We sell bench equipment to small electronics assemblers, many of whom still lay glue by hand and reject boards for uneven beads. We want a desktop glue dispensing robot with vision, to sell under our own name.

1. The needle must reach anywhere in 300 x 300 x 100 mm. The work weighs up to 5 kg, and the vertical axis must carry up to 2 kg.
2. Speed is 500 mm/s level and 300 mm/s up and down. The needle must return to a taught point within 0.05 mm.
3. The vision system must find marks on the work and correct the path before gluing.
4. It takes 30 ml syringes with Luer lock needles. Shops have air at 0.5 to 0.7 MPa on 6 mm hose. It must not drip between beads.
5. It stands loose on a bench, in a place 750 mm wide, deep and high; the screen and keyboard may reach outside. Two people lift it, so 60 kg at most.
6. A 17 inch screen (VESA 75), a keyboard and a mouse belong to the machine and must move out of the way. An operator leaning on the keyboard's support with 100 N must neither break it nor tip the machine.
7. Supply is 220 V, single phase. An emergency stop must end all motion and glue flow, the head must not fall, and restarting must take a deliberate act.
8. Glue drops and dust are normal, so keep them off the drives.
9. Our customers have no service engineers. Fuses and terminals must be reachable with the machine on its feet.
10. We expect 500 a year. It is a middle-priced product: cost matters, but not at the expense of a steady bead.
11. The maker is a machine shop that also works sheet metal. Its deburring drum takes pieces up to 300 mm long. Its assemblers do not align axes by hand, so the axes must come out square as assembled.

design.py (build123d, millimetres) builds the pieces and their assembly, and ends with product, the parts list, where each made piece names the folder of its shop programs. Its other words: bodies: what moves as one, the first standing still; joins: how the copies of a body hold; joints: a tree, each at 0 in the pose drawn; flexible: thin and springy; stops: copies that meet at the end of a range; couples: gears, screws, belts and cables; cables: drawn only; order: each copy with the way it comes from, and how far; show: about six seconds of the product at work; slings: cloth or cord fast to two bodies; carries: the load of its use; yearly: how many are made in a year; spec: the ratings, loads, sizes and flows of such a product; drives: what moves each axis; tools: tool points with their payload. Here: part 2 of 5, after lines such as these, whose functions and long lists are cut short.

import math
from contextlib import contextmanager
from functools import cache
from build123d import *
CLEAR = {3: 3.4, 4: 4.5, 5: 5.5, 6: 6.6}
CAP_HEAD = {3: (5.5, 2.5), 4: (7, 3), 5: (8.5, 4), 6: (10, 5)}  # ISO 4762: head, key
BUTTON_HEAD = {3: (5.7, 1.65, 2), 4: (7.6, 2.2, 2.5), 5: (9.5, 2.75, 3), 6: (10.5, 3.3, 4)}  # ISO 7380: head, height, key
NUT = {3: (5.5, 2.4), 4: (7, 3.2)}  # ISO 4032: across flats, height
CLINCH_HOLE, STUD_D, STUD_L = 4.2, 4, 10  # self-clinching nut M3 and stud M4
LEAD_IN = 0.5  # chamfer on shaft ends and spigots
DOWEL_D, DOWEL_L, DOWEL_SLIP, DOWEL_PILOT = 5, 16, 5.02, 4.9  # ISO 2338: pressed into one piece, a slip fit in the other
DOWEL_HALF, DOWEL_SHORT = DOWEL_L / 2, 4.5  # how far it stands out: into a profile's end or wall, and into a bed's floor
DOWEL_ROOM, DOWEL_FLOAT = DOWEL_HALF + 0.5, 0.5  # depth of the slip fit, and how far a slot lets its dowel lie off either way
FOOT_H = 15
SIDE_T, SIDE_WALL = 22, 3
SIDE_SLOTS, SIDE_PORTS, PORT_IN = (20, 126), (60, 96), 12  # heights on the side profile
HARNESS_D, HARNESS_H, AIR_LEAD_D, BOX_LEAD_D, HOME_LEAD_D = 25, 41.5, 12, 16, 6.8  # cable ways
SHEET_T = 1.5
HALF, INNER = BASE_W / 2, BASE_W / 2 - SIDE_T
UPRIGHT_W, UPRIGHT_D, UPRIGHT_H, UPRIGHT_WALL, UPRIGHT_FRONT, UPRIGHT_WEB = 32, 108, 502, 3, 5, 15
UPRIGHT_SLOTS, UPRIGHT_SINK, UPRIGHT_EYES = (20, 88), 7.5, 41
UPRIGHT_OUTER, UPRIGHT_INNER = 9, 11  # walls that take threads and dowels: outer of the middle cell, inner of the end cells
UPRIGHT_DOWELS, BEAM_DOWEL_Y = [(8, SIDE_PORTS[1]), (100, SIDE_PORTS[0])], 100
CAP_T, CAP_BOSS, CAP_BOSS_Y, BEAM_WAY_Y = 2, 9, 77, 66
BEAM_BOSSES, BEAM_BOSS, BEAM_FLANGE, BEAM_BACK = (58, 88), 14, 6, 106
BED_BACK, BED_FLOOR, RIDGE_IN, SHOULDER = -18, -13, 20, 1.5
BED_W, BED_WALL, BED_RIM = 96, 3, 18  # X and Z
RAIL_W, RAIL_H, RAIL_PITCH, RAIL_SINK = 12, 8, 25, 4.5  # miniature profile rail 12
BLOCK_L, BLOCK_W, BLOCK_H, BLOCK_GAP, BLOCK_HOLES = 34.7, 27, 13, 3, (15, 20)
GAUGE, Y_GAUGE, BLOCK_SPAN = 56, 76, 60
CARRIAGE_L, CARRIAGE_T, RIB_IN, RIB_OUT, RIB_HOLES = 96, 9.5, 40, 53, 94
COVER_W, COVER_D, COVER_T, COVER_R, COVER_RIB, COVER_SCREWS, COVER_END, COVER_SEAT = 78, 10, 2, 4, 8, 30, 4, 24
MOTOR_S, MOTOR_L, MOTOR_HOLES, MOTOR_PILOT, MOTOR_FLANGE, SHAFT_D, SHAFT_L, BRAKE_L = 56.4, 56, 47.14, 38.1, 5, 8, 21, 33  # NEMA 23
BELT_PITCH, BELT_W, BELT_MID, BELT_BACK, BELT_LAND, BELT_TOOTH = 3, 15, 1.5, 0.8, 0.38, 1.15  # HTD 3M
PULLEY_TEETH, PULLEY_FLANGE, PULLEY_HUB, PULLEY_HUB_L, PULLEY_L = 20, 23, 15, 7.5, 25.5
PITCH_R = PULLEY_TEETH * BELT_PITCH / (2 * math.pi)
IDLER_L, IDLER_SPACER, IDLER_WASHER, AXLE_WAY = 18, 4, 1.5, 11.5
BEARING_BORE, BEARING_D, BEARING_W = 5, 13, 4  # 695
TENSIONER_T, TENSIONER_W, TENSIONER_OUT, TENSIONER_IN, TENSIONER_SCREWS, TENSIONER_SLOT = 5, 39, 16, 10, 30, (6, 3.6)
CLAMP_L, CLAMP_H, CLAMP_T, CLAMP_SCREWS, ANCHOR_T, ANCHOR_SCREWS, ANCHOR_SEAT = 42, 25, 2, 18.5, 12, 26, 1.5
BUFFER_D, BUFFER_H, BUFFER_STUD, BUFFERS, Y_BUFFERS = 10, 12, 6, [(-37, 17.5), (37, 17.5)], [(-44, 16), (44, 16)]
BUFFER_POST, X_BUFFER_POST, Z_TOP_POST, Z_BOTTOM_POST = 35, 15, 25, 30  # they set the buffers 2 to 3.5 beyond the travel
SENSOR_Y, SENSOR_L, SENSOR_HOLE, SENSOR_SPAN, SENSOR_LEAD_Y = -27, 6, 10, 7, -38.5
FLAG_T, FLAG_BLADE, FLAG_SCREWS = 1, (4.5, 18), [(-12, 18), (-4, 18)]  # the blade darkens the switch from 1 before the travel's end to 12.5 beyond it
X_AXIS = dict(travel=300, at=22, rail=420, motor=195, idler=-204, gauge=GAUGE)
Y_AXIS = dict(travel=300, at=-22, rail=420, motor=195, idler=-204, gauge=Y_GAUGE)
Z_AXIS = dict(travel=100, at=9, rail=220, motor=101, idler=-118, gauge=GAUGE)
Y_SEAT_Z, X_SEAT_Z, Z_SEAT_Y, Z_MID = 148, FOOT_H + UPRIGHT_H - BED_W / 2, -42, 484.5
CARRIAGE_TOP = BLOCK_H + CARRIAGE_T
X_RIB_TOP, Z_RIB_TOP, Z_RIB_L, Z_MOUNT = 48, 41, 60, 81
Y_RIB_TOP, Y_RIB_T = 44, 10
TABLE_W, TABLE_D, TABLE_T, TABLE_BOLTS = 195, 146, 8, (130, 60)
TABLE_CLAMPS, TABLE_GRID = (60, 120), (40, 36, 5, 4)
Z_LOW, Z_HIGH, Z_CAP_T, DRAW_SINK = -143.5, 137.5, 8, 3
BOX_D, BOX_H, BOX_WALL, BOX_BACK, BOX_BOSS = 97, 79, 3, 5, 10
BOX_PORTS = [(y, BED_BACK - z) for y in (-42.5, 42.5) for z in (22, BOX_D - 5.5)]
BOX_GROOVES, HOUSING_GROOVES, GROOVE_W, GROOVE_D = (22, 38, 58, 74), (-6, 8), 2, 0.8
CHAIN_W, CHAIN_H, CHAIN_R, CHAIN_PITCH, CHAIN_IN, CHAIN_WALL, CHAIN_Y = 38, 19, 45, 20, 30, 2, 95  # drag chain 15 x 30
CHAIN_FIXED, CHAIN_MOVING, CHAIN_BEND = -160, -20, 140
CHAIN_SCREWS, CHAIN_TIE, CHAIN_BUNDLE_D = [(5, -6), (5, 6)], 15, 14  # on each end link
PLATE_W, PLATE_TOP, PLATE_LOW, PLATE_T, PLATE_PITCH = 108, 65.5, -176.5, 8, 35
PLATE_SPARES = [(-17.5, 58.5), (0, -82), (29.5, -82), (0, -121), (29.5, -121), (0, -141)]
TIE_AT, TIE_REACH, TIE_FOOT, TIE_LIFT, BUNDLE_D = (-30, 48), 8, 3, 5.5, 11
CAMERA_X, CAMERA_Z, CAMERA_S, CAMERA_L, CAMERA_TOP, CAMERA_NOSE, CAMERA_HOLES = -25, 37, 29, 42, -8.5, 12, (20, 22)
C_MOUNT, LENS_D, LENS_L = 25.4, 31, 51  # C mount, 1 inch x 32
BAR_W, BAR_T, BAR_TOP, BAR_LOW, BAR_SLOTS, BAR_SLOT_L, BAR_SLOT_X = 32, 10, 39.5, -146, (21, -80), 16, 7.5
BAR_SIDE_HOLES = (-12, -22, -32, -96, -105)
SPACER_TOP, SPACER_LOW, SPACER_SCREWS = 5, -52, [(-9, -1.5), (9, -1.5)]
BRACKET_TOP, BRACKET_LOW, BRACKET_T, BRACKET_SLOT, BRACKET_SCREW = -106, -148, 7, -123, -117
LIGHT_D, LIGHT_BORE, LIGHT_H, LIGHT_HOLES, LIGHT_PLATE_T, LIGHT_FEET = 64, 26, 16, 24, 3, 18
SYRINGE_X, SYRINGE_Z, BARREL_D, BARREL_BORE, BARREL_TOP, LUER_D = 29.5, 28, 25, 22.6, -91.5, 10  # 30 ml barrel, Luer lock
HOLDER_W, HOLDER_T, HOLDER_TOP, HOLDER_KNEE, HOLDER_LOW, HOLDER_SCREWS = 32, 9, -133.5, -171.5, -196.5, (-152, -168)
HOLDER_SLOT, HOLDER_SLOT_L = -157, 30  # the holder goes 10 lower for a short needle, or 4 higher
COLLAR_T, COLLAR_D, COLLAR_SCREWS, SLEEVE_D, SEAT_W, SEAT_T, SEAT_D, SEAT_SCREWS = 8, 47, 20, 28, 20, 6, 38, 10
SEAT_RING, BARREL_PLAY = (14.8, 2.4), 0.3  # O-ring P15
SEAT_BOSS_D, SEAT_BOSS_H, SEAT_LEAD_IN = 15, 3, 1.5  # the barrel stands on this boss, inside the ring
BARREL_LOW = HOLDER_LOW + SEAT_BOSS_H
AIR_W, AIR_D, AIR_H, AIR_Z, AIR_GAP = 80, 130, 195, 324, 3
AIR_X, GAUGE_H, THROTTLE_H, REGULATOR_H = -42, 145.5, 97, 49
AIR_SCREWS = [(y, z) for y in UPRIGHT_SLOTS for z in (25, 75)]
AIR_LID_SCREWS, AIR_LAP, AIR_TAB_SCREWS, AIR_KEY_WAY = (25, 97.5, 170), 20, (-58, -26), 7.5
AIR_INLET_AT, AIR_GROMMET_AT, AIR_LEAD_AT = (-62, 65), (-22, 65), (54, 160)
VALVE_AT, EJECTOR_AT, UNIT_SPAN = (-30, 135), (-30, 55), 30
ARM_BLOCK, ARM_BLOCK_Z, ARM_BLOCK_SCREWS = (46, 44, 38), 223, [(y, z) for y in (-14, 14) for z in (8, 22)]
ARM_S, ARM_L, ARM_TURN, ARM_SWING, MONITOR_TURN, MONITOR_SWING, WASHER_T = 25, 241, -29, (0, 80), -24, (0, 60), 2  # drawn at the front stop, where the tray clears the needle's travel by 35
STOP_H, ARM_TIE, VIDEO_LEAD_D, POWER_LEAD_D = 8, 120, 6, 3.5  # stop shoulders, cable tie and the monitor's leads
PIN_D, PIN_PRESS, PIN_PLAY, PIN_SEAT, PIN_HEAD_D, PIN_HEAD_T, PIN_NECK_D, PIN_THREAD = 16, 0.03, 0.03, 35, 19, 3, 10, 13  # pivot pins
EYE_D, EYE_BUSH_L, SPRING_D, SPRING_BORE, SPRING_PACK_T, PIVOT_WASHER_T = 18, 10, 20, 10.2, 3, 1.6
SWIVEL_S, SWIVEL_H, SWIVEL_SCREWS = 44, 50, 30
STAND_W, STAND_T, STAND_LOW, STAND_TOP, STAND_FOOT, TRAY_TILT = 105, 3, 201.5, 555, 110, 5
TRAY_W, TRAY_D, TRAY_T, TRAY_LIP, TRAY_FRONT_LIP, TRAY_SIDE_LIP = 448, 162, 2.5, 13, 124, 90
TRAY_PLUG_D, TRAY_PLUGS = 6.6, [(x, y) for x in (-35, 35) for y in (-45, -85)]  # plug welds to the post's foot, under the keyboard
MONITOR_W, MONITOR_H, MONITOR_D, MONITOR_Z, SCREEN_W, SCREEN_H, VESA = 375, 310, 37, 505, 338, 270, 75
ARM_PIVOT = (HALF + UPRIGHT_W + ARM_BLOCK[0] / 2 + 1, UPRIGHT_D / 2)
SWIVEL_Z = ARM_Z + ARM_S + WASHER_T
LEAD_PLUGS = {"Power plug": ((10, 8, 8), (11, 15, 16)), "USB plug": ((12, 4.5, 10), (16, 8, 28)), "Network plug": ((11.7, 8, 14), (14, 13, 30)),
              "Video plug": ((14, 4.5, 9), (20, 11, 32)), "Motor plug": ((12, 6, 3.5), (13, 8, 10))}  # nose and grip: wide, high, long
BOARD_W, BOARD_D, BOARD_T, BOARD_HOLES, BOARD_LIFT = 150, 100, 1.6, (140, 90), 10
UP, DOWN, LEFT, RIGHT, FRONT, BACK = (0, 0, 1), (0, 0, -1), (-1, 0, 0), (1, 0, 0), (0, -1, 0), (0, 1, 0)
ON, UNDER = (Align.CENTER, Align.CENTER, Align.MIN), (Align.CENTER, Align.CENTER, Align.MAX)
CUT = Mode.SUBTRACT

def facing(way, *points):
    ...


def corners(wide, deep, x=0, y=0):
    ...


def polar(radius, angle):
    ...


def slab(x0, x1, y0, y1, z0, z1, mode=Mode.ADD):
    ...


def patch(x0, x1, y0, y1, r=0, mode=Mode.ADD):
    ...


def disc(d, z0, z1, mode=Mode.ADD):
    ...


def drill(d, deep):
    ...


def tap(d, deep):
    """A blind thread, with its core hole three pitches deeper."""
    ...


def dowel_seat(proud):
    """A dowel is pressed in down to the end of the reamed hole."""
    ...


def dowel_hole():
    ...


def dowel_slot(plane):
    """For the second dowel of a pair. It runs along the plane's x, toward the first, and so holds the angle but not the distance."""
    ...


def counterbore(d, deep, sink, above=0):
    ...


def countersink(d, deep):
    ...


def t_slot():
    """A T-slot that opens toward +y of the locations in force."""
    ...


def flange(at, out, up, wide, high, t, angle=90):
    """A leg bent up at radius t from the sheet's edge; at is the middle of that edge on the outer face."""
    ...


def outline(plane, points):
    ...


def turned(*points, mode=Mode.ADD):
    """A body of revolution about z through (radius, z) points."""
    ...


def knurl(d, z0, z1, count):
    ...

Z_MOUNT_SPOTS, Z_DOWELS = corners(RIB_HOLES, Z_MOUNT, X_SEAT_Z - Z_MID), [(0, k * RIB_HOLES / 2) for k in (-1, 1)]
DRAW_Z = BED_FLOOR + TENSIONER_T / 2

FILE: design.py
def motor_box_section():
    back = BED_BACK - BOX_D
    with BuildSketch() as section:
        patch(-BED_W / 2, BED_W / 2, back, BED_BACK)
        fillet(section.vertices().group_by(Axis.Y)[0], 1.5)
        patch(BOX_WALL - BED_W / 2, BED_W / 2 - BOX_WALL, back + BOX_BACK, BED_BACK, mode=CUT)
        with Locations(*BOX_PORTS):
            RectangleRounded(BOX_BOSS, BOX_BOSS, 1.5)
        with Locations(*[(k * BED_W / 2, BED_BACK - z) for k in (-1, 1) for z in BOX_GROOVES]):
            Rectangle(2 * GROOVE_D, GROOVE_W, mode=CUT)
    return section.sketch


CHAIN_TOP = FOOT_H + UPRIGHT_H + 2 * CHAIN_R  # underside of the chain's upper run
CHAIN_HANGER = [(CHAIN_MOVING + x - X_AXIS["at"], CHAIN_TOP - 18) for x in (9, 26)]  # x from the housing's middle, height
BOX_LEAD_X, BOX_LEAD_Z = 29.5, Z_MID + Z_AXIS["motor"]  # behind the motor's plug


def make_motor_box():
    """Along z, down from its top."""
    back, top = BED_BACK - BOX_D, Z_MID + Z_HIGH
    with BuildPart() as box:
        extrude(motor_box_section(), amount=-BOX_H)
        for way, z in ((UP, 0), (DOWN, -BOX_H)):
            with Locations(*facing(way, *[(x, y, z) for x, y in BOX_PORTS])):
                tap(4, 11.5)
        with Locations(*facing(FRONT, *[(-x, back, z - top) for x, z in CHAIN_HANGER])):
            drill(4, BOX_BACK)
        with Locations(*facing(FRONT, (-BOX_LEAD_X, back, BOX_LEAD_Z - top))):
            drill(BOX_LEAD_D, BOX_BACK)
    return box.part


def make_motor_box_floor():
    with BuildPart() as floor:
        with BuildSketch():
            patch(-BED_W / 2, BED_W / 2, BED_BACK - BOX_D, BED_BACK - 0.3, 1.5)
            with Locations(*BOX_PORTS):
                Circle(CLEAR[4] / 2, mode=CUT)
            with Locations((0, BED_BACK - BOX_D / 2)), GridLocations(9, 0, 7, 1):
                SlotOverall(60, 4, rotation=90, mode=CUT)
        extrude(amount=-CAP_T)
    return floor.part


HANGER_Y = Z_SEAT_Y - BED_BACK + BOX_D


def make_chain_hanger():
    """Carries the chain's moving end behind the motor box; z = 0 is the chain's underside."""
    t, reach = CAP_T, CHAIN_Y + CHAIN_W / 2 - HANGER_Y
    with BuildPart() as hanger:
        slab(-2, 34, 2 * t, reach, -t, 0)
        flange((16, 2 * t, 0), FRONT, DOWN, 36, 26, t)
        with Locations(*[(x, CHAIN_Y - HANGER_Y + y) for x, y in CHAIN_SCREWS]):
            drill(CLEAR[3], t)
        with Locations((CHAIN_TIE, CHAIN_Y - HANGER_Y)):
            drill(CLEAR[4], t)
        with Locations(*facing(BACK, *[(x + X_AXIS["at"] - CHAIN_MOVING, t, z - CHAIN_TOP) for x, z in CHAIN_HANGER])):
            drill(CLEAR[4], t)
    return hanger.part


# Uprights: x outward from the inner face times hand (-1 left, 1 right), y rearward, z up.
CAP_SCREWS = [(UPRIGHT_W / 2, y) for y in (UPRIGHT_SLOTS[0], CAP_BOSS_Y)]


def upright_section(hand):
    near, far = (y - UPRIGHT_WEB / 2 for y in UPRIGHT_SLOTS)
    with BuildSketch() as section:
        patch(0, hand * UPRIGHT_W, 0, UPRIGHT_D, 1)
        patch(hand * UPRIGHT_INNER, hand * (UPRIGHT_W - 2 * COVER_END), UPRIGHT_FRONT, near, 1.5, CUT)
        patch(hand * UPRIGHT_WALL, hand * (UPRIGHT_W - UPRIGHT_OUTER), near + UPRIGHT_WEB, far, 1.5, CUT)
        patch(hand * UPRIGHT_INNER, hand * (UPRIGHT_W - UPRIGHT_WALL), far + UPRIGHT_WEB, UPRIGHT_D - UPRIGHT_FRONT, 1.5, CUT)
        with Locations(*[Location((0, y), 90 * hand) for y in UPRIGHT_SLOTS]):
            t_slot()
        patch(hand * (UPRIGHT_W - CAP_BOSS) / 2, hand * (UPRIGHT_W - UPRIGHT_WALL), CAP_BOSS_Y - CAP_BOSS / 2, UPRIGHT_SLOTS[1], 1.5)
    return section.sketch


BEAM_H = X_SEAT_Z - FOOT_H
BEAM_ROWS = [BEAM_H + k * (BED_W - BEAM_BOSS) / 2 for k in (-1, 1)]
UPRIGHT_BOLTS = [(y, h) for y in UPRIGHT_SLOTS for h in SIDE_SLOTS]
BEAM_SINK = UPRIGHT_W - 22  # the rear beam bolts sit this deep
DOWEL_PAIRS = [UPRIGHT_DOWELS, [(BEAM_DOWEL_Y, z) for z in BEAM_ROWS[::-1]]]  # to the side and to the beam: a round hole, then a slot


def dowel_slot_planes(hand):
    return [Plane((0, *slot), x_dir=Vector(0, *hole) - Vector(0, *slot), z_dir=(-hand, 0, 0)) for hole, slot in DOWEL_PAIRS]


def upright(hand):
    out, wide = (hand, 0, 0), hand * UPRIGHT_W
    outside = lambda spots: facing(out, *[(wide, y, z) for y, z in spots])
    inside = lambda spots: facing((-hand, 0, 0), *[(0, y, z) for y, z in spots])
    with BuildPart() as post:
        extrude(upright_section(hand), amount=UPRIGHT_H)
        with Locations(*outside(UPRIGHT_BOLTS)):
            counterbore(6, UPRIGHT_W, UPRIGHT_SINK)
        with Locations(*outside([(BEAM_BOSSES[1], z) for z in BEAM_ROWS])):
            counterbore(6, UPRIGHT_W, BEAM_SINK)
        with Locations(*outside([(BEAM_BOSSES[0], z) for z in BEAM_ROWS])):
            counterbore(6, UPRIGHT_W, UPRIGHT_OUTER)
        with Locations(*inside([hole for hole, _ in DOWEL_PAIRS])):
            dowel_hole()
        for plane in dowel_slot_planes(hand):
            extrude(dowel_slot(plane), amount=DOWEL_ROOM, dir=out, mode=CUT)
        with Locations(*inside([(COVER_SEAT - z, BEAM_H + y) for y, z in BUFFERS])):
            tap(4, BUFFER_STUD + 1.5)
        with Locations(*facing(FRONT, *[(hand * (UPRIGHT_W - COVER_END), 0, BEAM_H + k * COVER_SCREWS / 2) for k in (-1, 1)])):
            tap(3, 7.5)
        with Locations(*facing(FRONT, *[(wide / 2, 0, BEAM_H + k * UPRIGHT_EYES) for k in (-1, 1)])):
            drill(7, UPRIGHT_FRONT)
        with Locations(*[(hand * x, y, UPRIGHT_H) for x, y in CAP_SCREWS]):
            tap(4, 7.5)
        if hand < 0:  # cable ways, the X belt's draw screw and the air box
            with Locations(*inside([(UPRIGHT_D / 2, HARNESS_H)])):
                drill(HARNESS_D + 1, UPRIGHT_WALL)  # clears the side's bush
            with Locations(*inside([(BEAM_WAY_Y, BEAM_H)])):
                drill(HARNESS_D, UPRIGHT_WALL)
            with Locations(*outside([(COVER_SEAT - DRAW_Z, BEAM_H)])):
                counterbore(3, UPRIGHT_W, UPRIGHT_OUTER)
            with Locations(*outside([(y, AIR_Z - FOOT_H + z) for y, z in AIR_SCREWS])):
                tap(4, 10)
            with Locations(*outside([(AIR_LEAD_AT[0], AIR_Z - FOOT_H + AIR_LEAD_AT[1])])):
                drill(AIR_LEAD_D + 1, UPRIGHT_OUTER)
        else:
            with Locations(*outside([(ARM_PIVOT[1] + y, ARM_BLOCK_Z - FOOT_H + z) for y, z in ARM_BLOCK_SCREWS])):
                drill(5, UPRIGHT_OUTER)
    return post.part


def make_left_upright():
    return upright(-1)


def make_right_upright():
    return upright(1)


def make_upright_cap():
    with BuildPart() as cap:
        with BuildSketch():
            patch(0, UPRIGHT_W, 0, UPRIGHT_D, 1)
            with Locations(*CAP_SCREWS):
                Circle(CLEAR[4] / 2, mode=CUT)
        extrude(amount=CAP_T)
    return cap.part


# Carriages
ANCHOR_FACE, ANCHOR_TOP = BELT_LAND - PITCH_R, BLOCK_H + ANCHOR_SEAT
ANCHOR_SPOTS = [(k * ANCHOR_SCREWS / 2, ANCHOR_FACE + ANCHOR_T / 2) for k in (-1, 1)]


def block_holes(gauge):
    return [hole for x, y in corners(BLOCK_SPAN, gauge) for hole in corners(*BLOCK_HOLES, x, y)]


def carriage_holes(gauge, rib):
    slab(-CARRIAGE_L / 2, CARRIAGE_L / 2, -GAUGE / 2 + BLOCK_W / 2, ANCHOR_FACE + ANCHOR_T + 0.1, BLOCK_H, ANCHOR_TOP, CUT)  # seat of the belt anchor
    with Locations(*[(x, y, CARRIAGE_TOP) for x, y in block_holes(gauge)]):
        counterbore(3, CARRIAGE_T, 4.5, rib - CARRIAGE_TOP)
    with Locations(*[(x, y, CARRIAGE_TOP) for x, y in ANCHOR_SPOTS]):
        counterbore(4, CARRIAGE_T, 4.5)
    with Locations(*facing(RIGHT, *[(CARRIAGE_L / 2, y, z) for y, z in FLAG_SCREWS])):
        tap(3, 6)


def slot_carriage(top, rib_length, thread, span):
    """Its ribs rise through the slots beside the cover and spread over the bed's walls."""
    with BuildPart() as carriage:
        slab(-CARRIAGE_L / 2, CARRIAGE_L / 2, BED_WALL + 1 - BED_W / 2, BED_W / 2 - BED_WALL - 1, BLOCK_H, CARRIAGE_TOP)
        for k in (-1, 1):
            wing = [(CARRIAGE_L / 2, BED_W / 2 - BED_WALL - 1), (rib_length / 2, RIB_OUT)]
            extrude(outline(Plane.XY.offset(BED_RIM + 1), [(x, k * y) for x, y in wing + [(-x, y) for x, y in wing[::-1]]]), amount=CARRIAGE_TOP - BED_RIM - 1, dir=UP)
            slab(-rib_length / 2, rib_length / 2, k * RIB_IN, k * RIB_OUT, CARRIAGE_TOP, top)
        carriage_holes(GAUGE, top)
        with Locations((0, 0, top)), GridLocations(span, RIB_HOLES, 2, 2):
            tap(thread, 12.5)
    return carriage.part


def make_x_carriage():
    """A lip lines it up on the blocks of the rail that has the shoulder."""
    with BuildPart() as carriage:
        add(slot_carriage(X_RIB_TOP, CARRIAGE_L, 4, Z_MOUNT))
        slab(-CARRIAGE_L / 2, CARRIAGE_L / 2, (GAUGE + BLOCK_W) / 2, BED_W / 2 - BED_WALL - 1, BLOCK_H - SHOULDER, BLOCK_H)
        with Locations(*[(x, y, X_RIB_TOP) for x, y in Z_DOWELS]):
            dowel_seat(DOWEL_SHORT)
    return carriage.part


def make_z_slider():
    return slot_carriage(Z_RIB_TOP, Z_RIB_L, 5, PLATE_PITCH)


def make_y_saddle():
    edge = TABLE_BOLTS[0] / 2 + Y_RIB_T / 2
    with BuildPart() as saddle:
        slab(-CARRIAGE_L / 2, CARRIAGE_L / 2, -edge, edge, BLOCK_H, Y_RIB_TOP)
        slab(-CARRIAGE_L / 2, CARRIAGE_L / 2, Y_RIB_T - edge, edge - Y_RIB_T, CARRIAGE_TOP, Y_RIB_TOP, CUT)
        carriage_holes(Y_GAUGE, CARRIAGE_TOP)
        with Locations((0, 0, Y_RIB_TOP)), GridLocations(TABLE_BOLTS[1], TABLE_BOLTS[0], 2, 2):
            tap(5, 12.5)
    return saddle.part


def make_table():
    with BuildPart() as table:
        with BuildSketch():
            RectangleRounded(TABLE_W, TABLE_D, 3)
        extrude(amount=-TABLE_T)
        with GridLocations(*TABLE_BOLTS, 2, 2):
            counterbore(5, TABLE_T, 5)
        with GridLocations(*TABLE_CLAMPS, 2, 2):
            drill(5, TABLE_T)
        with GridLocations(*TABLE_GRID):
            drill(3, TABLE_T)
    return table.part


# Belt drive, the same on all axes
CLAMP_LOW = BELT_MID - CLAMP_H / 2
CLAMP_HEIGHTS = [BELT_MID + k * CLAMP_SCREWS / 2 for k in (-1, 1)]
TOOTH_ROOM, ANCHOR_GROOVES = (2.1, BELT_TOOTH + 0.1), [(i + 0.5) * BELT_PITCH - CLAMP_L / 2 for i in range(CLAMP_L // BELT_PITCH)]
IDLER_Z = BELT_MID - IDLER_L / 2


def make_belt_anchor():
    """Its grooves take the belt's teeth; the clamp's screws pass above and below the belt."""
    with BuildPart() as anchor:
        slab(-CLAMP_L / 2 - 0.5, CLAMP_L / 2 + 0.5, ANCHOR_FACE, ANCHOR_FACE + ANCHOR_T, CLAMP_LOW, ANCHOR_TOP)
        with Locations(*[(x, 0) for x in ANCHOR_GROOVES]):
            slab(-TOOTH_ROOM[0] / 2, TOOTH_ROOM[0] / 2, ANCHOR_FACE, ANCHOR_FACE + TOOTH_ROOM[1], CLAMP_LOW, ANCHOR_TOP, CUT)
        with Locations(*[(x, y, ANCHOR_TOP) for x, y in ANCHOR_SPOTS]):
            tap(4, 9.5)
        with Locations(*facing(FRONT, *[(0, ANCHOR_FACE, z) for z in CLAMP_HEIGHTS])):
            drill(3, ANCHOR_T)
    return anchor.part


def make_belt_clamp():
    with BuildPart() as clamp:
        with BuildSketch():
            RectangleRounded(CLAMP_L, CLAMP_H, 1)
            with GridLocations(0, CLAMP_SCREWS, 1, 2):
                Circle(CLEAR[3] / 2, mode=CUT)
        extrude(amount=CLAMP_T)
    return clamp.part


def make_tensioner():
    with BuildPart() as plate:
        with BuildSketch():
            patch(-TENSIONER_OUT, TENSIONER_IN, -TENSIONER_W / 2, TENSIONER_W / 2, 2)
            with GridLocations(0, TENSIONER_SCREWS, 1, 2):
                SlotCenterToCenter(*TENSIONER_SLOT, mode=CUT)
            Circle(BEARING_BORE / 2, mode=CUT)
        extrude(amount=TENSIONER_T)
        with Locations(*facing(LEFT, (-TENSIONER_OUT, 0, TENSIONER_T / 2))):
            tap(3, 10)
    return plate.part


IDLER_D, IDLER_LIP, IDLER_RIM, IDLER_LEAD_IN = 2 * round(PITCH_R - BELT_LAND - BELT_TOOTH, 1), 11, 1, 0.4
IDLER_SEAT = BEARING_D + 0.02  # the outer rings are set in retaining compound


def make_idler():
    with BuildPart() as idler:
        disc(PULLEY_FLANGE, 0, IDLER_L)
        turned((IDLER_D / 2, IDLER_RIM), (PULLEY_FLANGE, IDLER_RIM), (PULLEY_FLANGE, IDLER_L - IDLER_RIM), (IDLER_D / 2, IDLER_L - IDLER_RIM), mode=CUT)
        turned((0, 0), (IDLER_LIP / 2, 0), (IDLER_LIP / 2, IDLER_RIM), (IDLER_SEAT / 2, IDLER_RIM), (IDLER_SEAT / 2, IDLER_L - IDLER_LEAD_IN), (IDLER_SEAT / 2 + IDLER_LEAD_IN, IDLER_L), (0, IDLER_L), mode=CUT)
    return idler.part


RING_D, RING_BORE = 7, 5.1


def ring(outer, bore, length):
    with BuildPart() as part:
        disc(outer, 0, length)
        disc(bore, 0, length, CUT)
    return part.part


def make_idler_spacer():
    return ring(RING_D, RING_BORE, IDLER_SPACER)


def make_idler_washer():
    return ring(RING_D, RING_BORE, IDLER_WASHER)


def make_home_flag():
    """On the carriage's end face, x = 0; its blade dips into the home switch."""
    t, low, high = FLAG_T, BLOCK_H + 0.5, CARRIAGE_TOP - 0.5
    with BuildPart() as flag:
        slab(0, t, SENSOR_Y + 1.5 * t, FLAG_SCREWS[1][0] + 4.5, low, high)
        flange((0, SENSOR_Y + 1.5 * t, (low + high) / 2), FRONT, RIGHT, high - low, FLAG_BLADE[1], t)
        slab(*FLAG_BLADE, SENSOR_Y - t / 2, SENSOR_Y + t / 2, RAIL_H + 1, low)
        with Locations(*facing(RIGHT, *[(t, y, z) for y, z in FLAG_SCREWS])):
            drill(CLEAR[3], t)
    return flag.part


# Head
BAR_SCREWS = [(-BAR_SLOT_X, BAR_SLOTS[0]), (BAR_SLOT_X, BAR_SLOTS[0]), (0, BAR_SLOTS[1])]
BRACKET_SCREWS = [(k * BAR_SLOT_X, BRACKET_SCREW) for k in (-1, 1)]
CAMERA_SCREWS = corners(*CAMERA_HOLES, 0, CAMERA_TOP - CAMERA_L / 2)
SPACER_T = CAMERA_Z - CAMERA_S / 2 - BAR_T


def sunk_slots(spots, length, top, deep, sink):
    """Upright slots for M4 cap screws with their heads sunk."""
    for wide, depth in ((CLEAR[4], deep), (8.5, sink)):
        with BuildSketch(Plane.XY.offset(top)) as slots:
            with Locations(*spots):
                SlotCenterToCenter(length, wide, rotation=90)
        extrude(slots.sketch, amount=-depth, mode=CUT)


def make_tool_plate():
    with BuildPart() as plate:
        with BuildSketch():
            patch(-PLATE_W / 2, PLATE_W / 2, PLATE_LOW, PLATE_TOP, 3)
        extrude(amount=-PLATE_T)
        with Locations((0, -PLATE_PITCH / 2)), GridLocations(RIB_HOLES, PLATE_PITCH, 2, 5):
            counterbore(5, PLATE_T, 5)
        with Locations(TIE_AT, *PLATE_SPARES, *[(CAMERA_X + x, y) for x, y in BAR_SCREWS], *[(SYRINGE_X, y) for y in HOLDER_SCREWS]):
            drill(4, PLATE_T)
    return plate.part


def make_camera_bar():
    with BuildPart() as bar:
        slab(-BAR_W / 2, BAR_W / 2, BAR_LOW, BAR_TOP, 0, BAR_T)
        sunk_slots(BAR_SCREWS, BAR_SLOT_L, BAR_T, BAR_T, 4.5)
        with Locations(*[(x, y, BAR_T) for x, y in SPACER_SCREWS + BRACKET_SCREWS]):
            drill(4, BAR_T)
        with Locations(*facing(RIGHT, *[(BAR_W / 2, y, BAR_T / 2) for y in BAR_SIDE_HOLES])):
            tap(3, 6)
    return bar.part


def make_camera_spacer():
    with BuildPart() as spacer:
        slab(-BAR_W / 2, BAR_W / 2, SPACER_LOW, SPACER_TOP, 0, SPACER_T)
        with Locations(*[(x, y, SPACER_T) for x, y in SPACER_SCREWS]):
            counterbore(4, SPACER_T, 4.5)
        with Locations(*facing(DOWN, *[(x, y, 0) for x, y in CAMERA_SCREWS])):
            counterbore(3, SPACER_T, 4)
    return spacer.part

def make_light_bracket():
    with BuildPart() as bracket:
        slab(-BAR_W / 2, BAR_W / 2, BRACKET_LOW, BRACKET_TOP, 0, BRACKET_T)
        sunk_slots([(x, BRACKET_SLOT) for x, y in BRACKET_SCREWS], BAR_SLOT_L, BRACKET_T, BRACKET_T, 4)
        with Locations(*facing(FRONT, *[(k * LIGHT_FEET / 2, BRACKET_LOW, BRACKET_T / 2) for k in (-1, 1)])):
            tap(3, 8)
    return bracket.part


LIGHT_REACH = CAMERA_Z - BAR_T - BRACKET_T / 2


def make_light_plate():
    with BuildPart() as plate:
        with BuildSketch():
            Circle(LIGHT_D / 2)
            Circle(LIGHT_BORE / 2, mode=CUT)
        extrude(amount=LIGHT_PLATE_T)
        with Locations((0, 0, LIGHT_PLATE_T)), GridLocations(LIGHT_HOLES, LIGHT_HOLES, 2, 2):
            drill(CLEAR[3], LIGHT_PLATE_T)
        with Locations(*facing(DOWN, *[(k * LIGHT_FEET / 2, LIGHT_REACH, 0) for k in (-1, 1)])):
            countersink(3, LIGHT_PLATE_T)
    return plate.part


def make_syringe_holder():
    edge = [(HOLDER_W / 2, HOLDER_TOP), (HOLDER_W / 2, HOLDER_KNEE), (SEAT_W / 2, HOLDER_LOW)]
    with BuildPart() as holder:
        extrude(outline(Plane.XY, [(-x, y) for x, y in edge] + edge[::-1]), amount=HOLDER_T, dir=UP)
        sunk_slots([(0, HOLDER_SLOT)], HOLDER_SLOT_L, HOLDER_T, HOLDER_T, 4.5)
        for way, y, span in ((BACK, HOLDER_TOP, COLLAR_SCREWS), (FRONT, HOLDER_LOW, SEAT_SCREWS)):
            with Locations(*facing(way, *[(k * span / 2, y, HOLDER_T / 2) for k in (-1, 1)])):
                tap(3, 8.5)
    return holder.part


def collar(wide, deep, t, bore, span, corner, sink):
    """About the barrel's axis; the holder lies toward +y."""
    with BuildPart() as part:
        with BuildSketch() as plan:
            patch(-wide / 2, wide / 2, SYRINGE_Z - deep, SYRINGE_Z)
            chamfer(plan.vertices().group_by(Axis.Y)[0], corner)
            Circle(bore / 2, mode=CUT)
        extrude(amount=t)
        with Locations(*[(k * span / 2, SYRINGE_Z - HOLDER_T / 2, t) for k in (-1, 1)]):
            counterbore(3, t, sink)
        with Locations(*facing(FRONT, (0, SYRINGE_Z - deep, t / 2))):
            drill(3, deep - SYRINGE_Z)
    return part.part


def make_upper_collar():
    return collar(HOLDER_W, COLLAR_D, COLLAR_T, SLEEVE_D, COLLAR_SCREWS, 1, 3)


def make_lower_collar():
    """It hangs upside down: its boss leads the Luer end in and sets the needle's height."""
    bore = (LUER_D + BARREL_PLAY) / 2
    with BuildPart() as seat:
        add(collar(SEAT_W, SEAT_D, SEAT_T, 2 * bore, SEAT_SCREWS, 3, 3))
        turned((bore, 0), (bore, SEAT_LEAD_IN - SEAT_BOSS_H), (bore + SEAT_LEAD_IN, -SEAT_BOSS_H), (SEAT_BOSS_D / 2, -SEAT_BOSS_H), (SEAT_BOSS_D / 2, 0))
    return seat.part


SLEEVE_RIM, SLEEVE_RIM_T, SLEEVE_OUT, SLEEVE_BORE = 31, 2, SLEEVE_D - 0.1, BARREL_D + BARREL_PLAY


def make_barrel_sleeve():
    with BuildPart() as sleeve:
        disc(SLEEVE_OUT, 0, COLLAR_T)
        chamfer(sleeve.edges().group_by(Axis.Z)[0], LEAD_IN)
        disc(SLEEVE_RIM, COLLAR_T, COLLAR_T + SLEEVE_RIM_T)
        disc(SLEEVE_BORE, 0, COLLAR_T + SLEEVE_RIM_T, CUT)
        with Locations(*facing(FRONT, (0, -SLEEVE_D / 2, COLLAR_T / 2))):
            drill(CLEAR[3], SLEEVE_D / 2)  # the thumb screw reaches through to the barrel
    return sleeve.part


# Air box
AIR_BACK = AIR_D - SHEET_T
AIR_LID_X = AIR_LAP / 2 - AIR_W + 3
UNIT_HOLES = [(0, k * UNIT_SPAN / 2) for k in (-1, 1)]
AIR_LID_SPOTS, AIR_TAB_SPOTS = [(AIR_LID_X, z) for z in AIR_LID_SCREWS], [(x, AIR_LAP / 2 + 3) for x in AIR_TAB_SCREWS]


def make_air_chassis():
    t, reach, near = SHEET_T, AIR_W - SHEET_T - 0.5, SHEET_T + 0.5
    far = AIR_BACK - 2 * t
    with BuildPart() as chassis:
        slab(-t, 0, near, far, 3 * t, AIR_H - 2 * t)
        flange((0, (near + far - 1) / 2, AIR_H - 2 * t), UP, LEFT, far - 1 - near, reach, t)
        flange((0, (near + far - 1) / 2 + 1, 3 * t), DOWN, LEFT, far - 3 - near, reach, t)
        flange((0, far, (AIR_H + t) / 2), BACK, LEFT, AIR_H - 5 * t - 2, reach - 2, t)
        with Locations(*facing(RIGHT, *[(0, y, z) for y, z in AIR_SCREWS])):
            drill(CLEAR[4], t)
        with Locations(*facing(RIGHT, (0, *AIR_LEAD_AT))):
            drill(AIR_LEAD_D, t)
        for d, (x, y) in ((12.2, AIR_INLET_AT), (20, AIR_GROMMET_AT)):
            with Locations((x, y, AIR_H)):
                drill(d, t)
        with Locations(*facing(RIGHT, (0, COVER_SEAT - DRAW_Z, X_SEAT_Z - AIR_Z))):
            drill(AIR_KEY_WAY, t)  # lets a key through to the X belt's draw screw
        with Locations(*facing(BACK, *[(x, AIR_BACK, z + up) for x, z in (VALVE_AT, EJECTOR_AT) for _, up in UNIT_HOLES])):
            drill(CLEAR[3], t)
        with Locations(*facing(BACK, *[(x, AIR_BACK, z) for x, z in AIR_LID_SPOTS]), *facing(DOWN, *[(x, y, t) for x, y in AIR_TAB_SPOTS])):
            drill(CLINCH_HOLE, t)
    return chassis.part


def make_air_cover():
    t = SHEET_T
    with BuildPart() as cover:
        slab(-AIR_W, t - AIR_W, 2 * t, AIR_D - 2 * t, 2 * t, AIR_H)
        flange((-AIR_W, 2 * t, AIR_H / 2 + t), FRONT, RIGHT, AIR_H - 2 * t, AIR_W - AIR_GAP, t)
        flange((-AIR_W, AIR_D - 2 * t, AIR_H / 2 + t), BACK, RIGHT, AIR_H - 2 * t, AIR_LAP, t)
        flange((AIR_X + 1.5, 0, 2 * t), DOWN, BACK, AIR_W - AIR_GAP - 5, AIR_LAP, t)
        for d, z in ((40.3, GAUGE_H), (12.2, THROTTLE_H), (30.3, REGULATOR_H)):
            with Locations(*facing(FRONT, (AIR_X, 0, z))):
                drill(d, t)
        with Locations(*facing(BACK, *[(x, AIR_D, z) for x, z in AIR_LID_SPOTS]), *facing(DOWN, *[(x, y, 0) for x, y in AIR_TAB_SPOTS])):
            drill(CLEAR[3], t)
    return cover.part


# Monitor station
SWIVEL_SPOTS = corners(SWIVEL_SCREWS, SWIVEL_SCREWS, 0, SWIVEL_H / 2)


def stop_shoulder(plane, x0, x1, deep, angles):
    """What stands round the arm's end as it swings between two angles; the arm's flanks stop against it."""
    first, last = sorted(angles)
    flanks = [[Vector(polar(ARM_S / 2, angle + k * 90)) + Vector(polar(run, angle)) for run in (0, deep)] for angle, k in ((first, -1), (last, 1))]
    with BuildSketch(plane) as shoulder:
        patch(x0, x1, -deep / 2, deep / 2)
        Circle(ARM_S / 2 + 1, mode=CUT)
        Polygon(*flanks[0], polar(2 * deep, (first + last) / 2), *flanks[1][::-1], align=None, mode=CUT)
        fillet([min(shoulder.vertices(), key=lambda v: (Vector(v) - far).length) for _, far in flanks], 1)
    return shoulder.sketch


def pin_bore(high):
    """Through a block of this height, from its friction face; the pin's head seats from the far side."""
    drill(PIN_D, high)
    disc(PIN_HEAD_D + 1, -high, -PIN_SEAT, CUT)


PIN_JOURNAL = ARM_S + 1.5 * WASHER_T  # it ends inside the far washer
PIN_END = ARM_S + 2 * WASHER_T + SPRING_PACK_T  # the screw seats here, which sets the springs' load
PIN_PROFILE = [(PIN_HEAD_D / 2, -PIN_SEAT - PIN_HEAD_T), (PIN_HEAD_D / 2, -PIN_SEAT), ((PIN_D + PIN_PRESS) / 2, -PIN_SEAT), ((PIN_D + PIN_PRESS) / 2, -1), ((PIN_D - PIN_PLAY) / 2, 0),
               ((PIN_D - PIN_PLAY) / 2, PIN_JOURNAL - LEAD_IN), ((PIN_D - PIN_PLAY) / 2 - LEAD_IN, PIN_JOURNAL), (PIN_NECK_D / 2, PIN_JOURNAL), (PIN_NECK_D / 2, PIN_END)]


def make_pivot_pin():  # z = 0 lies in the friction face of its block
    with BuildPart() as pin:
        turned((0, PIN_PROFILE[0][1]), *PIN_PROFILE, (0, PIN_END))
        with Locations((0, 0, PIN_END)):
            tap(6, PIN_THREAD)
    return pin.part


def make_arm_block():
    """About the arm's pivot."""
    (wide, deep, high), back = ARM_BLOCK, HALF + UPRIGHT_W - ARM_PIVOT[0]
    with BuildPart() as block:
        slab(back, back + wide, -deep / 2, deep / 2, 0, high)
        extrude(stop_shoulder(Plane.XY.offset(high), back, back + wide, deep, [ARM_TURN + swing for swing in ARM_SWING]), amount=STOP_H, dir=UP)
        with Locations((0, 0, high)):
            pin_bore(high)
        with Locations(*facing(RIGHT, *[(back + wide, y, z) for y, z in ARM_BLOCK_SCREWS])):
            counterbore(5, wide, 6)
    return block.part


def make_arm():
    with BuildPart() as arm:
        with BuildSketch():
            with Locations((ARM_L / 2, 0)):
                SlotCenterToCenter(ARM_L, ARM_S)
        extrude(amount=ARM_S)
        with Locations((0, 0, ARM_S), (ARM_L, 0, ARM_S)):
            drill(EYE_D, ARM_S)  # H7, for two bushes each
        with Locations(*facing(BACK, (ARM_TIE, ARM_S / 2, ARM_S / 2))):
            tap(4, 8.5)
    return arm.part


def make_swivel_block():
    half = SWIVEL_S / 2
    with BuildPart() as block:
        Box(SWIVEL_S, SWIVEL_S, SWIVEL_H, align=ON)
        extrude(stop_shoulder(Plane.XY, -half, half, SWIVEL_S, [180 + ARM_TURN - MONITOR_TURN - swing for swing in MONITOR_SWING]), amount=STOP_H, dir=DOWN)
        with Locations(*facing(DOWN, (0, 0, 0))):
            pin_bore(SWIVEL_H)
        with Locations(*facing(FRONT, *[(x, -half, z) for x, z in SWIVEL_SPOTS])):
            tap(5, 10.5)
    return block.part


def make_monitor_post():
    """Its back lies on y = 0; the foot slopes down under the tray."""
    with BuildPart() as post:
        slab(-STAND_W / 2, STAND_W / 2, -STAND_T, 0, 0, STAND_TOP - STAND_LOW)
        flange((0, 0, 0), DOWN, FRONT, STAND_W, STAND_FOOT, STAND_T, 90 - TRAY_TILT)
        for d, spots, z0 in ((5, SWIVEL_SPOTS, SWIVEL_Z), (4, corners(VESA, VESA), MONITOR_Z)):  # VESA 75
            with Locations(*facing(BACK, *[(x, 0, z0 + z - STAND_LOW) for x, z in spots])):
                drill(CLEAR[d], STAND_T)
    return post.part


def make_tray():
    t = TRAY_T
    with BuildPart() as tray:
        with BuildSketch():
            patch(-TRAY_W / 2, TRAY_W / 2, -TRAY_D, 0, 6)
            with Locations(*TRAY_PLUGS):
                Circle(TRAY_PLUG_D / 2, mode=CUT)
        extrude(amount=t)
        flange((0, -TRAY_D, 0), FRONT, UP, TRAY_FRONT_LIP, TRAY_LIP, t)
        for k in (-1, 1):
            flange((k * TRAY_W / 2, -TRAY_D / 2, 0), (k, 0, 0), UP, TRAY_SIDE_LIP, TRAY_LIP, t)
    return tray.part


def make_motion_board():
    with BuildPart() as board:
        with BuildSketch():
            RectangleRounded(BOARD_W, BOARD_D, 2)
            with GridLocations(*BOARD_HOLES, 2, 2):
                Circle(1.6, mode=CUT)
        extrude(amount=BOARD_T)
    return board.part


# Standard parts
def key_socket(across, top, deep):
    with BuildSketch(Plane.XY.offset(top)) as socket:
        RegularPolygon(across / 2, 6, major_radius=False)
    extrude(socket.sketch, amount=-deep, mode=CUT)


def hexagon(across, z0, z1):
    with BuildSketch(Plane.XY.offset(z0)) as section:
        RegularPolygon(across / 2, 6, major_radius=False)
    extrude(section.sketch, amount=z1 - z0)


@cache
def make_cap_screw(d, length):
    head, key = CAP_HEAD[d]
    with BuildPart() as screw:
        turned((0, -length), (d / 2, -length), (d / 2, 0), (head / 2, 0), (head / 2, 0.9 * d), (head / 2 - 0.1 * d, d), (0, d))
        key_socket(key, d, 0.55 * d)
    return screw.part


@cache
def make_button_screw(d, length):
    head, high, key = BUTTON_HEAD[d]
    with BuildPart() as screw:
        with BuildSketch(Plane.XZ):
            with BuildLine():
                Polyline((0.65 * key, high), (0, high), (0, -length), (d / 2, -length), (d / 2, 0), (head / 2, 0), (head / 2, 0.15 * high))
                RadiusArc((head / 2, 0.15 * high), (0.65 * key, high), -d)
            make_face()
        revolve(axis=Axis.Z)
        key_socket(key, high, 0.65 * high)
    return screw.part


@cache
def make_flat_screw(d, length):
    with BuildPart() as screw:
        turned((0, -length), (d / 2, -length), (d / 2, -0.62 * d), (1.12 * d, 0), (0, 0))
        key_socket(2 * d / 3, 0, 0.4 * d)
    return screw.part


@cache
def make_set_screw(d, length):
    with BuildPart() as screw:
        disc(d, -length, 0)
        key_socket(d / 2, 0, 0.4 * length)
    return screw.part


@cache
def make_nut(d):
    with BuildPart() as nut:
        hexagon(NUT[d][0], 0, NUT[d][1])
        disc(d, 0, NUT[d][1], CUT)
    return nut.part


def make_dowel():
    with BuildPart() as dowel:
        disc(DOWEL_D, 0, DOWEL_L)
        chamfer(dowel.edges().filter_by(GeomType.CIRCLE), LEAD_IN)
    return dowel.part


def make_pivot_washer():
    return ring(18, 6.4, PIVOT_WASHER_T)


def make_disc_spring_pack():
    return ring(SPRING_D, SPRING_BORE, SPRING_PACK_T)


def make_friction_washer():
    return ring(24, PIN_D + 0.2, WASHER_T)


def make_pivot_bush():
    with BuildPart() as bush:
        disc(EYE_D, 0, EYE_BUSH_L)
        chamfer(bush.edges().filter_by(GeomType.CIRCLE), 0.3)
        disc(PIN_D + 0.02, 0, EYE_BUSH_L, CUT)
    return bush.part


def make_stud():
    with BuildPart() as stud:
        disc(STUD_D, 0, STUD_L)
        chamfer(stud.edges().group_by(Axis.Z)[-1], LEAD_IN)
    return stud.part


WELD_STUD_L, WELD_STUD_FOOT = 8, 0.8


def make_weld_stud():
    with BuildPart() as stud:
        disc(STUD_D, 0, WELD_STUD_L)
        chamfer(stud.edges().group_by(Axis.Z)[-1], LEAD_IN)
        disc(STUD_D + 1.5, -WELD_STUD_FOOT, 0)
    return stud.part


def make_clinch_nut():
    with BuildPart() as nut:
        turned((1.5, -0.9), (CLINCH_HOLE / 2, -0.9), (CLINCH_HOLE / 2, 0), (3.15, 0), (3.15, 1.5), (1.5, 1.5))
    return nut.part


def cable_tie(d):
    """A screw-down mount; its tie closes round cables that run along x, over the screw's head."""
    with BuildPart() as tie:
        slab(-4.5, TIE_REACH + 3, -4.5, 4.5, 0, TIE_FOOT)
        slab(TIE_REACH - 3, TIE_REACH + 3, -2.5, 2.5, TIE_FOOT, TIE_LIFT - 0.2)
        disc(CLEAR[4], 0, TIE_FOOT, CUT)
        with Locations(*facing(RIGHT, (TIE_REACH, 0, TIE_LIFT + d / 2))):
            disc(d + 2, -1.8, 1.8)
            disc(d, -1.8, 1.8, CUT)
    return tie.part


def make_bundle_tie():
    return cable_tie(BUNDLE_D)


def make_lead_tie():
    return cable_tie(VIDEO_LEAD_D + POWER_LEAD_D)


def make_chain_tie():
    return cable_tie(CHAIN_BUNDLE_D)


def o_ring(bore, cord):
    with BuildPart() as seal:
        Torus((bore + cord) / 2, cord / 2)
    return seal.part


def make_seat_ring():
    return o_ring(*SEAT_RING)


LOCK_T, TAG_T = 0.5, 0.8


def make_lock_washer():
    with BuildPart() as washer:
        add(ring(8, 4.3, LOCK_T))
        knurl(8, 0, LOCK_T, 11)
    return washer.part


# Split snap bushes line the cable ways, and open to go round leads that have their plugs on: hole, wall and length
BUSHES = {"Side bush": (HARNESS_D, SIDE_WALL, 27), "Upright bush": (HARNESS_D, UPRIGHT_WALL, 5), "Beam bush": (HARNESS_D, BEAM_BOSS, 16), "Motor box bush": (BOX_LEAD_D, BOX_BACK, 7),
          "Air box bush": (AIR_LEAD_D, SHEET_T, 6), "Lead bush": (HOME_LEAD_D, BED_FLOOR - BED_BACK, 6.6)}


def make_bush(hole, wall, length):
    """The flange lies on z = 0; two barbs spring out behind the wall."""
    r = hole / 2 - 0.05
    with BuildPart() as bush:
        disc(1.1 * hole + 0.5, 0, 1)
        disc(2 * r, -length, 0)
        with BuildSketch(Plane.XZ):
            Polygon((-r - 0.4, -wall - 0.1), (-r + 0.3, -wall - 1.6), (r - 0.3, -wall - 1.6), (r + 0.4, -wall - 0.1), align=None)
        extrude(amount=hole / 8, both=True)
        disc(0.95 * hole - 0.9, -length, 1, CUT)
        slab(-0.15, 0.15, 0, hole, -length, 1, CUT)
    return bush.part


def make_slot_nut():
    """Under the slot's lips at z = 0; the slot runs along x."""
    with BuildPart() as nut:
        slab(-6, 6, -5, 5, -4, 0)
        disc(6, -4, 0, CUT)
    return nut.part


def make_bearing_inner():
    return ring(7.6, BEARING_BORE, BEARING_W)


def make_bearing_outer():
    return ring(BEARING_D, 8.1, BEARING_W)


def make_buffer_post():
    with BuildPart() as post:
        hexagon(7, 0, BUFFER_POST)
        with Locations((0, 0, BUFFER_POST), *facing(DOWN, (0, 0, 0))):
            drill(4, 10)
    return post.part


def make_buffer_standoff(length):
    with BuildPart() as post:
        hexagon(7, 0, length)
        disc(4, -BUFFER_STUD, 0)
        with Locations((0, 0, length)):
            drill(4, BUFFER_STUD + 2)
    return post.part


def make_board_post():
    with BuildPart() as post:
        hexagon(5.5, 0, BOARD_LIFT)
        disc(3, 0, BOARD_LIFT, CUT)
    return post.part


# Bought drive parts
def rail_section(play):
    w, n, h = RAIL_W / 2 + play, RAIL_W / 2 - 1 + play, RAIL_H
    edge = [(w, -play), (w, 0.45 * h), (n, 0.58 * h), (n, 0.68 * h), (w, 0.8 * h), (w, h + play)]
    return outline(Plane.YZ, edge + [(-x, y) for x, y in edge[::-1]])


def rail(length):
    with BuildPart() as bar:
        extrude(rail_section(0), amount=length / 2, both=True)
        with Locations((0, 0, RAIL_H)), GridLocations(RAIL_PITCH, 0, round(length / RAIL_PITCH), 1):
            drill(3.5, RAIL_H)
            drill(6, RAIL_SINK)
    return bar.part


def make_long_rail():
    return rail(X_AXIS["rail"])


def make_short_rail():
    return rail(Z_AXIS["rail"])


def make_rail_block():
    with BuildPart() as block:
        slab(-10.85, 10.85, -BLOCK_W / 2, BLOCK_W / 2, BLOCK_GAP, BLOCK_H)
        slab(-BLOCK_L / 2, BLOCK_L / 2, 0.4 - BLOCK_W / 2, BLOCK_W / 2 - 0.4, BLOCK_GAP, BLOCK_H - 0.5)  # end caps with wipers
        extrude(rail_section(0.1), amount=BLOCK_L / 2, both=True, mode=CUT)
        with Locations((0, 0, BLOCK_H)), GridLocations(*BLOCK_HOLES, 2, 2):
            drill(3, 3.5)
    return block.part


def plug_socket(name):
    (wide, high, deep), _ = LEAD_PLUGS[name]
    Box(wide, high, deep, align=UNDER, mode=CUT)


MOTOR_SOCKET = Plane((-MOTOR_S / 2 - 4, 0, 8 - MOTOR_L), x_dir=BACK, z_dir=LEFT).location
BRAKE_SOCKET = Plane((0, -MOTOR_S / 2 - 4.4, 10 - MOTOR_L), x_dir=RIGHT, z_dir=DOWN).location  # motor and brake share a six-way plug


def stepper(brake):
    """The flange lies on z = 0 and the shaft points up."""
    with BuildPart() as motor:
        Box(MOTOR_S, MOTOR_S, MOTOR_L, align=UNDER)
        chamfer(motor.edges().filter_by(Axis.Z), 4)
        for x, y in corners(2, 2):
            slab(x * (MOTOR_HOLES / 2 - 4.8), x * MOTOR_S, y * (MOTOR_HOLES / 2 - 4.8), y * MOTOR_S, -MOTOR_L, -MOTOR_FLANGE, CUT)
        with GridLocations(MOTOR_HOLES, MOTOR_HOLES, 2, 2):
            drill(5.1, MOTOR_FLANGE)
        disc(MOTOR_PILOT, 0, 1.6)
        chamfer(motor.edges().group_by(Axis.Z)[-1], LEAD_IN)
        disc(SHAFT_D + 0.1, -MOTOR_L + 8, 1.6, CUT)
        with Locations(BRAKE_SOCKET if brake else MOTOR_SOCKET):
            Box(14, 8.8, 10, align=UNDER)
            plug_socket("Motor plug")
        if brake:
            disc(MOTOR_S - 2, -MOTOR_L - BRAKE_L, -MOTOR_L)
    return motor.part


def make_stepper_motor():
    return stepper(False)


def make_brake_motor():
    return stepper(True)


def make_motor_shaft():
    with BuildPart() as shaft:
        disc(SHAFT_D, -MOTOR_L + 8.5, SHAFT_L)
        chamfer(shaft.edges().group_by(Axis.Z)[-1], 2 * LEAD_IN)
        slab(SHAFT_D / 2 - 0.5, SHAFT_D, -SHAFT_D, SHAFT_D, 3, SHAFT_L, CUT)
    return shaft.part


PULLEY_RIM = 1
PULLEY_Z = BELT_MID - (PULLEY_L + PULLEY_HUB_L) / 2


def make_pulley():
    with BuildPart() as pulley:
        disc(2 * (PITCH_R - BELT_LAND), PULLEY_HUB_L, PULLEY_L)
        with PolarLocations(PITCH_R - BELT_LAND, PULLEY_TEETH):
            slab(-BELT_TOOTH - 0.1, 1, -1, 1, PULLEY_HUB_L, PULLEY_L, CUT)
        disc(PULLEY_HUB, 0, PULLEY_HUB_L)
        disc(PULLEY_FLANGE, PULLEY_HUB_L, PULLEY_HUB_L + PULLEY_RIM)
        disc(PULLEY_FLANGE, PULLEY_L - PULLEY_RIM, PULLEY_L)
        disc(SHAFT_D, 0, PULLEY_L, CUT)
        with Locations(*[facing(way, (*polar(PULLEY_HUB / 2, a), PULLEY_HUB_L / 2))[0] for way, a in ((RIGHT, 0), (BACK, 90))]):
            drill(3, PULLEY_HUB / 2)
    return pulley.part


def belt_teeth(axis):
    return round(2 * (axis["motor"] - axis["idler"]) / BELT_PITCH) + PULLEY_TEETH


def belt(axis):
    """An endless belt round motor and idler; one run lies in the carriage's clamp."""
    span, wrap = axis["motor"] - axis["idler"], math.pi * PITCH_R

    def point(s, out):
        s, r = (s + axis["at"] - axis["idler"]) % (2 * span + 2 * wrap), PITCH_R + out
        k, x, s = (1, axis["motor"], s - span) if s < span + wrap else (-1, axis["idler"], s - 2 * span - wrap)
        return (x + k * s, -k * r) if s < 0 else (x + k * r * math.sin(s / PITCH_R), -k * r * math.cos(s / PITCH_R))

    tooth = [(-0.95, -BELT_LAND), (-0.55, -BELT_LAND - BELT_TOOTH), (0.55, -BELT_LAND - BELT_TOOTH), (0.95, -BELT_LAND)]
    with BuildPart() as band:
        with BuildSketch(Plane.XY.offset(BELT_MID)):
            with Locations((axis["idler"] + span / 2, 0)):
                SlotCenterToCenter(span, 2 * (PITCH_R + BELT_BACK))
            Polygon(*[point((i + 0.5) * BELT_PITCH + s, out) for i in range(belt_teeth(axis)) for s, out in tooth], align=None, mode=CUT)
        extrude(amount=BELT_W / 2, both=True)
    return band.part


def make_x_belt():
    return belt(X_AXIS)


def make_y_belt():
    return belt(Y_AXIS)


def make_z_belt():
    return belt(Z_AXIS)


def make_buffer():
    with BuildPart() as buffer:
        disc(BUFFER_D, 0, BUFFER_H)
        fillet(buffer.edges().group_by(Axis.Z)[-1], 1)
        disc(4, -BUFFER_STUD, 0)
    return buffer.part


def make_home_switch():
    with BuildPart() as fork:
        slab(0, 14, -7, 7, 0, 2)
        slab(0, SENSOR_L, -7, 7, 0, 12)
        slab(0, SENSOR_L, -2.5, 2.5, 5, 12, CUT)
        with Locations((SENSOR_L / 2, SENSOR_LEAD_Y - SENSOR_Y)):
            slab(-SENSOR_L / 2, SENSOR_L / 2, -2.5, 5, 4, 11)
            slab(-2.5, 2.5, -1.75, 1.75, -2, 4)
        with Locations((SENSOR_HOLE, 0, 2)), GridLocations(0, SENSOR_SPAN, 1, 2):
            drill(3.2, 2)
    return fork.part


def chain_joints():
    """Where the links meet: x, z and the angle of the chain there."""
    low = [(x, CHAIN_H / 2, 0) for x in range(CHAIN_FIXED, CHAIN_BEND, CHAIN_PITCH)]
    bend = [(CHAIN_BEND + polar(CHAIN_R, a - 90)[0], CHAIN_H / 2 + CHAIN_R + polar(CHAIN_R, a - 90)[1], a) for a in (i * 180 / 7 for i in range(7))]
    return low + bend + [(x, CHAIN_H / 2 + 2 * CHAIN_R, 180) for x in range(CHAIN_BEND, CHAIN_MOVING - 1, -CHAIN_PITCH)]


def make_drag_chain():
    joints = chain_joints()
    edge = lambda off: [(x + polar(off, a + 90)[0], z + polar(off, a + 90)[1]) for x, z, a in joints]
    with BuildPart() as chain:
        for half, wide, mode in ((CHAIN_H / 2, CHAIN_W, Mode.ADD), (CHAIN_H / 2 - CHAIN_WALL, CHAIN_IN, CUT)):
            extrude(outline(Plane.XZ, edge(half) + edge(-half)[::-1]), amount=wide / 2, both=True, mode=mode)
        with Locations(*[Location((x, 0, z), (0, -a, 0)) for x, z, a in joints[1:-1]]):
            Box(6, CHAIN_IN, CHAIN_H + 2, mode=CUT)  # gaps between the cross bars
            with Locations((0, -CHAIN_W / 2, 0), (0, CHAIN_W / 2, 0)):
                Box(0.8, 1.2, CHAIN_H + 4, mode=CUT)
                with Locations(Location((5, 0, 0), (90, 0, 0))):
                    Cylinder(2.5, 1.6, mode=CUT)  # pivots
        for x0, z in ((CHAIN_FIXED, 0), (CHAIN_MOVING, 2 * CHAIN_R)):  # open end brackets, two pitches long
            slab(x0, x0 + 2 * CHAIN_PITCH, -CHAIN_IN / 2, CHAIN_IN / 2, z, z + CHAIN_H, CUT)
            slab(x0, x0 + CHAIN_PITCH / 2, -CHAIN_IN / 2, CHAIN_IN / 2, z, z + CHAIN_WALL)
            with Locations(*[(x0 + x, y, z + CHAIN_WALL) for x, y in CHAIN_SCREWS]):
                drill(CLEAR[3], CHAIN_WALL)
    return chain.part


# Bought optics and syringe, upright, with +y toward the tool plate
def make_camera():
    half = CAMERA_S / 2
    with BuildPart() as camera:
        Box(CAMERA_S, CAMERA_S, CAMERA_L, align=ON)
        chamfer(camera.edges().filter_by(Axis.Z), 1)
        for z in (4, CAMERA_L - 5):  # seams of the case
            slab(-half, half, -half, half, z, z + 0.4, CUT)
            slab(0.4 - half, half - 0.4, 0.8 - half, half - 0.8, z, z + 0.4)
        disc(28, -CAMERA_NOSE, 0)
        disc(C_MOUNT, -CAMERA_NOSE, -CAMERA_NOSE + 5, CUT)
        disc(20, -CAMERA_NOSE, 17.5 - CAMERA_NOSE, CUT)  # the sensor lies 17.5 behind the flange
        with Locations(*facing(BACK, *[(x, half, z) for x, z in corners(*CAMERA_HOLES, 0, CAMERA_L / 2)])):
            drill(3, 4.5)
        with Locations(*facing(FRONT, (0, -half, 7)), *facing(RIGHT, (half, 0, CAMERA_L - 9))):
            drill(3.6, 0.6)
    return camera.part


def make_data_plug():
    with BuildPart() as plug:
        slab(-12.5, 12.5, -12, 0, 0, 16)
        fillet(plug.edges().filter_by(Axis.Z), 2)
        slab(-6, 6, -11, -1, 16, 32)
        for z in (23, 26, 29):
            slab(-4, 4, -11, -10, z, z + 1.2, CUT)
        with Locations((-10, -6), (10, -6)):
            disc(4.4, 16, 35)
            with Locations((0, 0, 35)):
                Box(4.4, 0.7, 1, align=UNDER, mode=CUT)
        slab(-3, 3, -14, -12, 0, 7)  # latch
    return plug.part


def make_trigger_plug():
    with BuildPart() as plug:
        turned((0, 0), (5.2, 0), (5.2, 15), (4.6, 15), (4.6, 17), (5, 17), (4, 36), (0, 36))
        knurl(10.4, 8, 14, 20)
        for z in (24, 27, 30, 33):  # ribs of the boot
            turned((3.4, z), (6, z), (6, z + 1.2), (3.4, z + 1.2), mode=CUT)
    return plug.part


def make_lens():
    r = LENS_D / 2
    with BuildPart() as lens:
        turned((9, 4), (C_MOUNT / 2, 4), (C_MOUNT / 2, 0), (r - 0.5, 0), (r - 0.5, -2.5), (r, -2.5), (r, -16), (r - 0.7, -16), (r - 0.7, -19), (r - 0.2, -19), (r - 0.2, -29),
               (r, -29), (r, -45), (r - 0.6, -45), (r - 0.6, -46.5), (r, -46.5), (r, -LENS_L), (r - 2, -LENS_L), (r - 2, 6 - LENS_L), (9, 6 - LENS_L))
        turned((r - 2, 1.5 - LENS_L), (r - 3.5, 1.5 - LENS_L), (r - 3.5, 3 - LENS_L), (r - 2, 3 - LENS_L))  # retaining ring of the front glass
        with Locations(*facing(LEFT, (1 - r, 0, -11))):  # locking screw
            disc(2, 0, 3.5)
            disc(4.5, 3.5, 8)
    return lens.part


def make_lens_glass():
    with BuildPart() as glass:
        disc(LENS_D - 4, 3 - LENS_L, 6 - LENS_L)
    return glass.part


DIFFUSER_T, LIGHT_SLEEVE = 1.5, 5  # the lead leaves the light through a sleeve
DIFFUSER_SEAT = [(LIGHT_BORE / 2 + 1, DIFFUSER_T), (LIGHT_BORE / 2 + 1, DIFFUSER_T / 2), (LIGHT_BORE / 2 + 2.5, DIFFUSER_T / 2), (LIGHT_BORE / 2 + 2.5, 0)]  # a lip holds the diffuser


def make_ring_light():
    r = LIGHT_D / 2
    with BuildPart() as light:
        turned((LIGHT_BORE / 2, 0), (r, 0), (r, DIFFUSER_T - LIGHT_H), *[(x, z - LIGHT_H) for x, z in DIFFUSER_SEAT], (LIGHT_BORE / 2, -LIGHT_H))
        for z in (-9.5, -12):
            turned((r - 0.7, z), (r + 1, z), (r + 1, z - 1), (r - 0.7, z - 1), mode=CUT)
        with GridLocations(LIGHT_HOLES, LIGHT_HOLES, 2, 2):
            drill(3, 6)
        with Locations(*facing(LEFT, (1 - r, 0, -5))):
            disc(5, 0, 1 + LIGHT_SLEEVE)
    return light.part


def make_diffuser():
    with BuildPart() as diffuser:
        turned(*DIFFUSER_SEAT, (LIGHT_D / 2 - 0.5, 0), (LIGHT_D / 2 - 0.5, DIFFUSER_T))
    return diffuser.part


BARREL_L, LUER_L, BARREL_EARS, EAR_T = BARREL_TOP - BARREL_LOW, 14, 45, 2.5
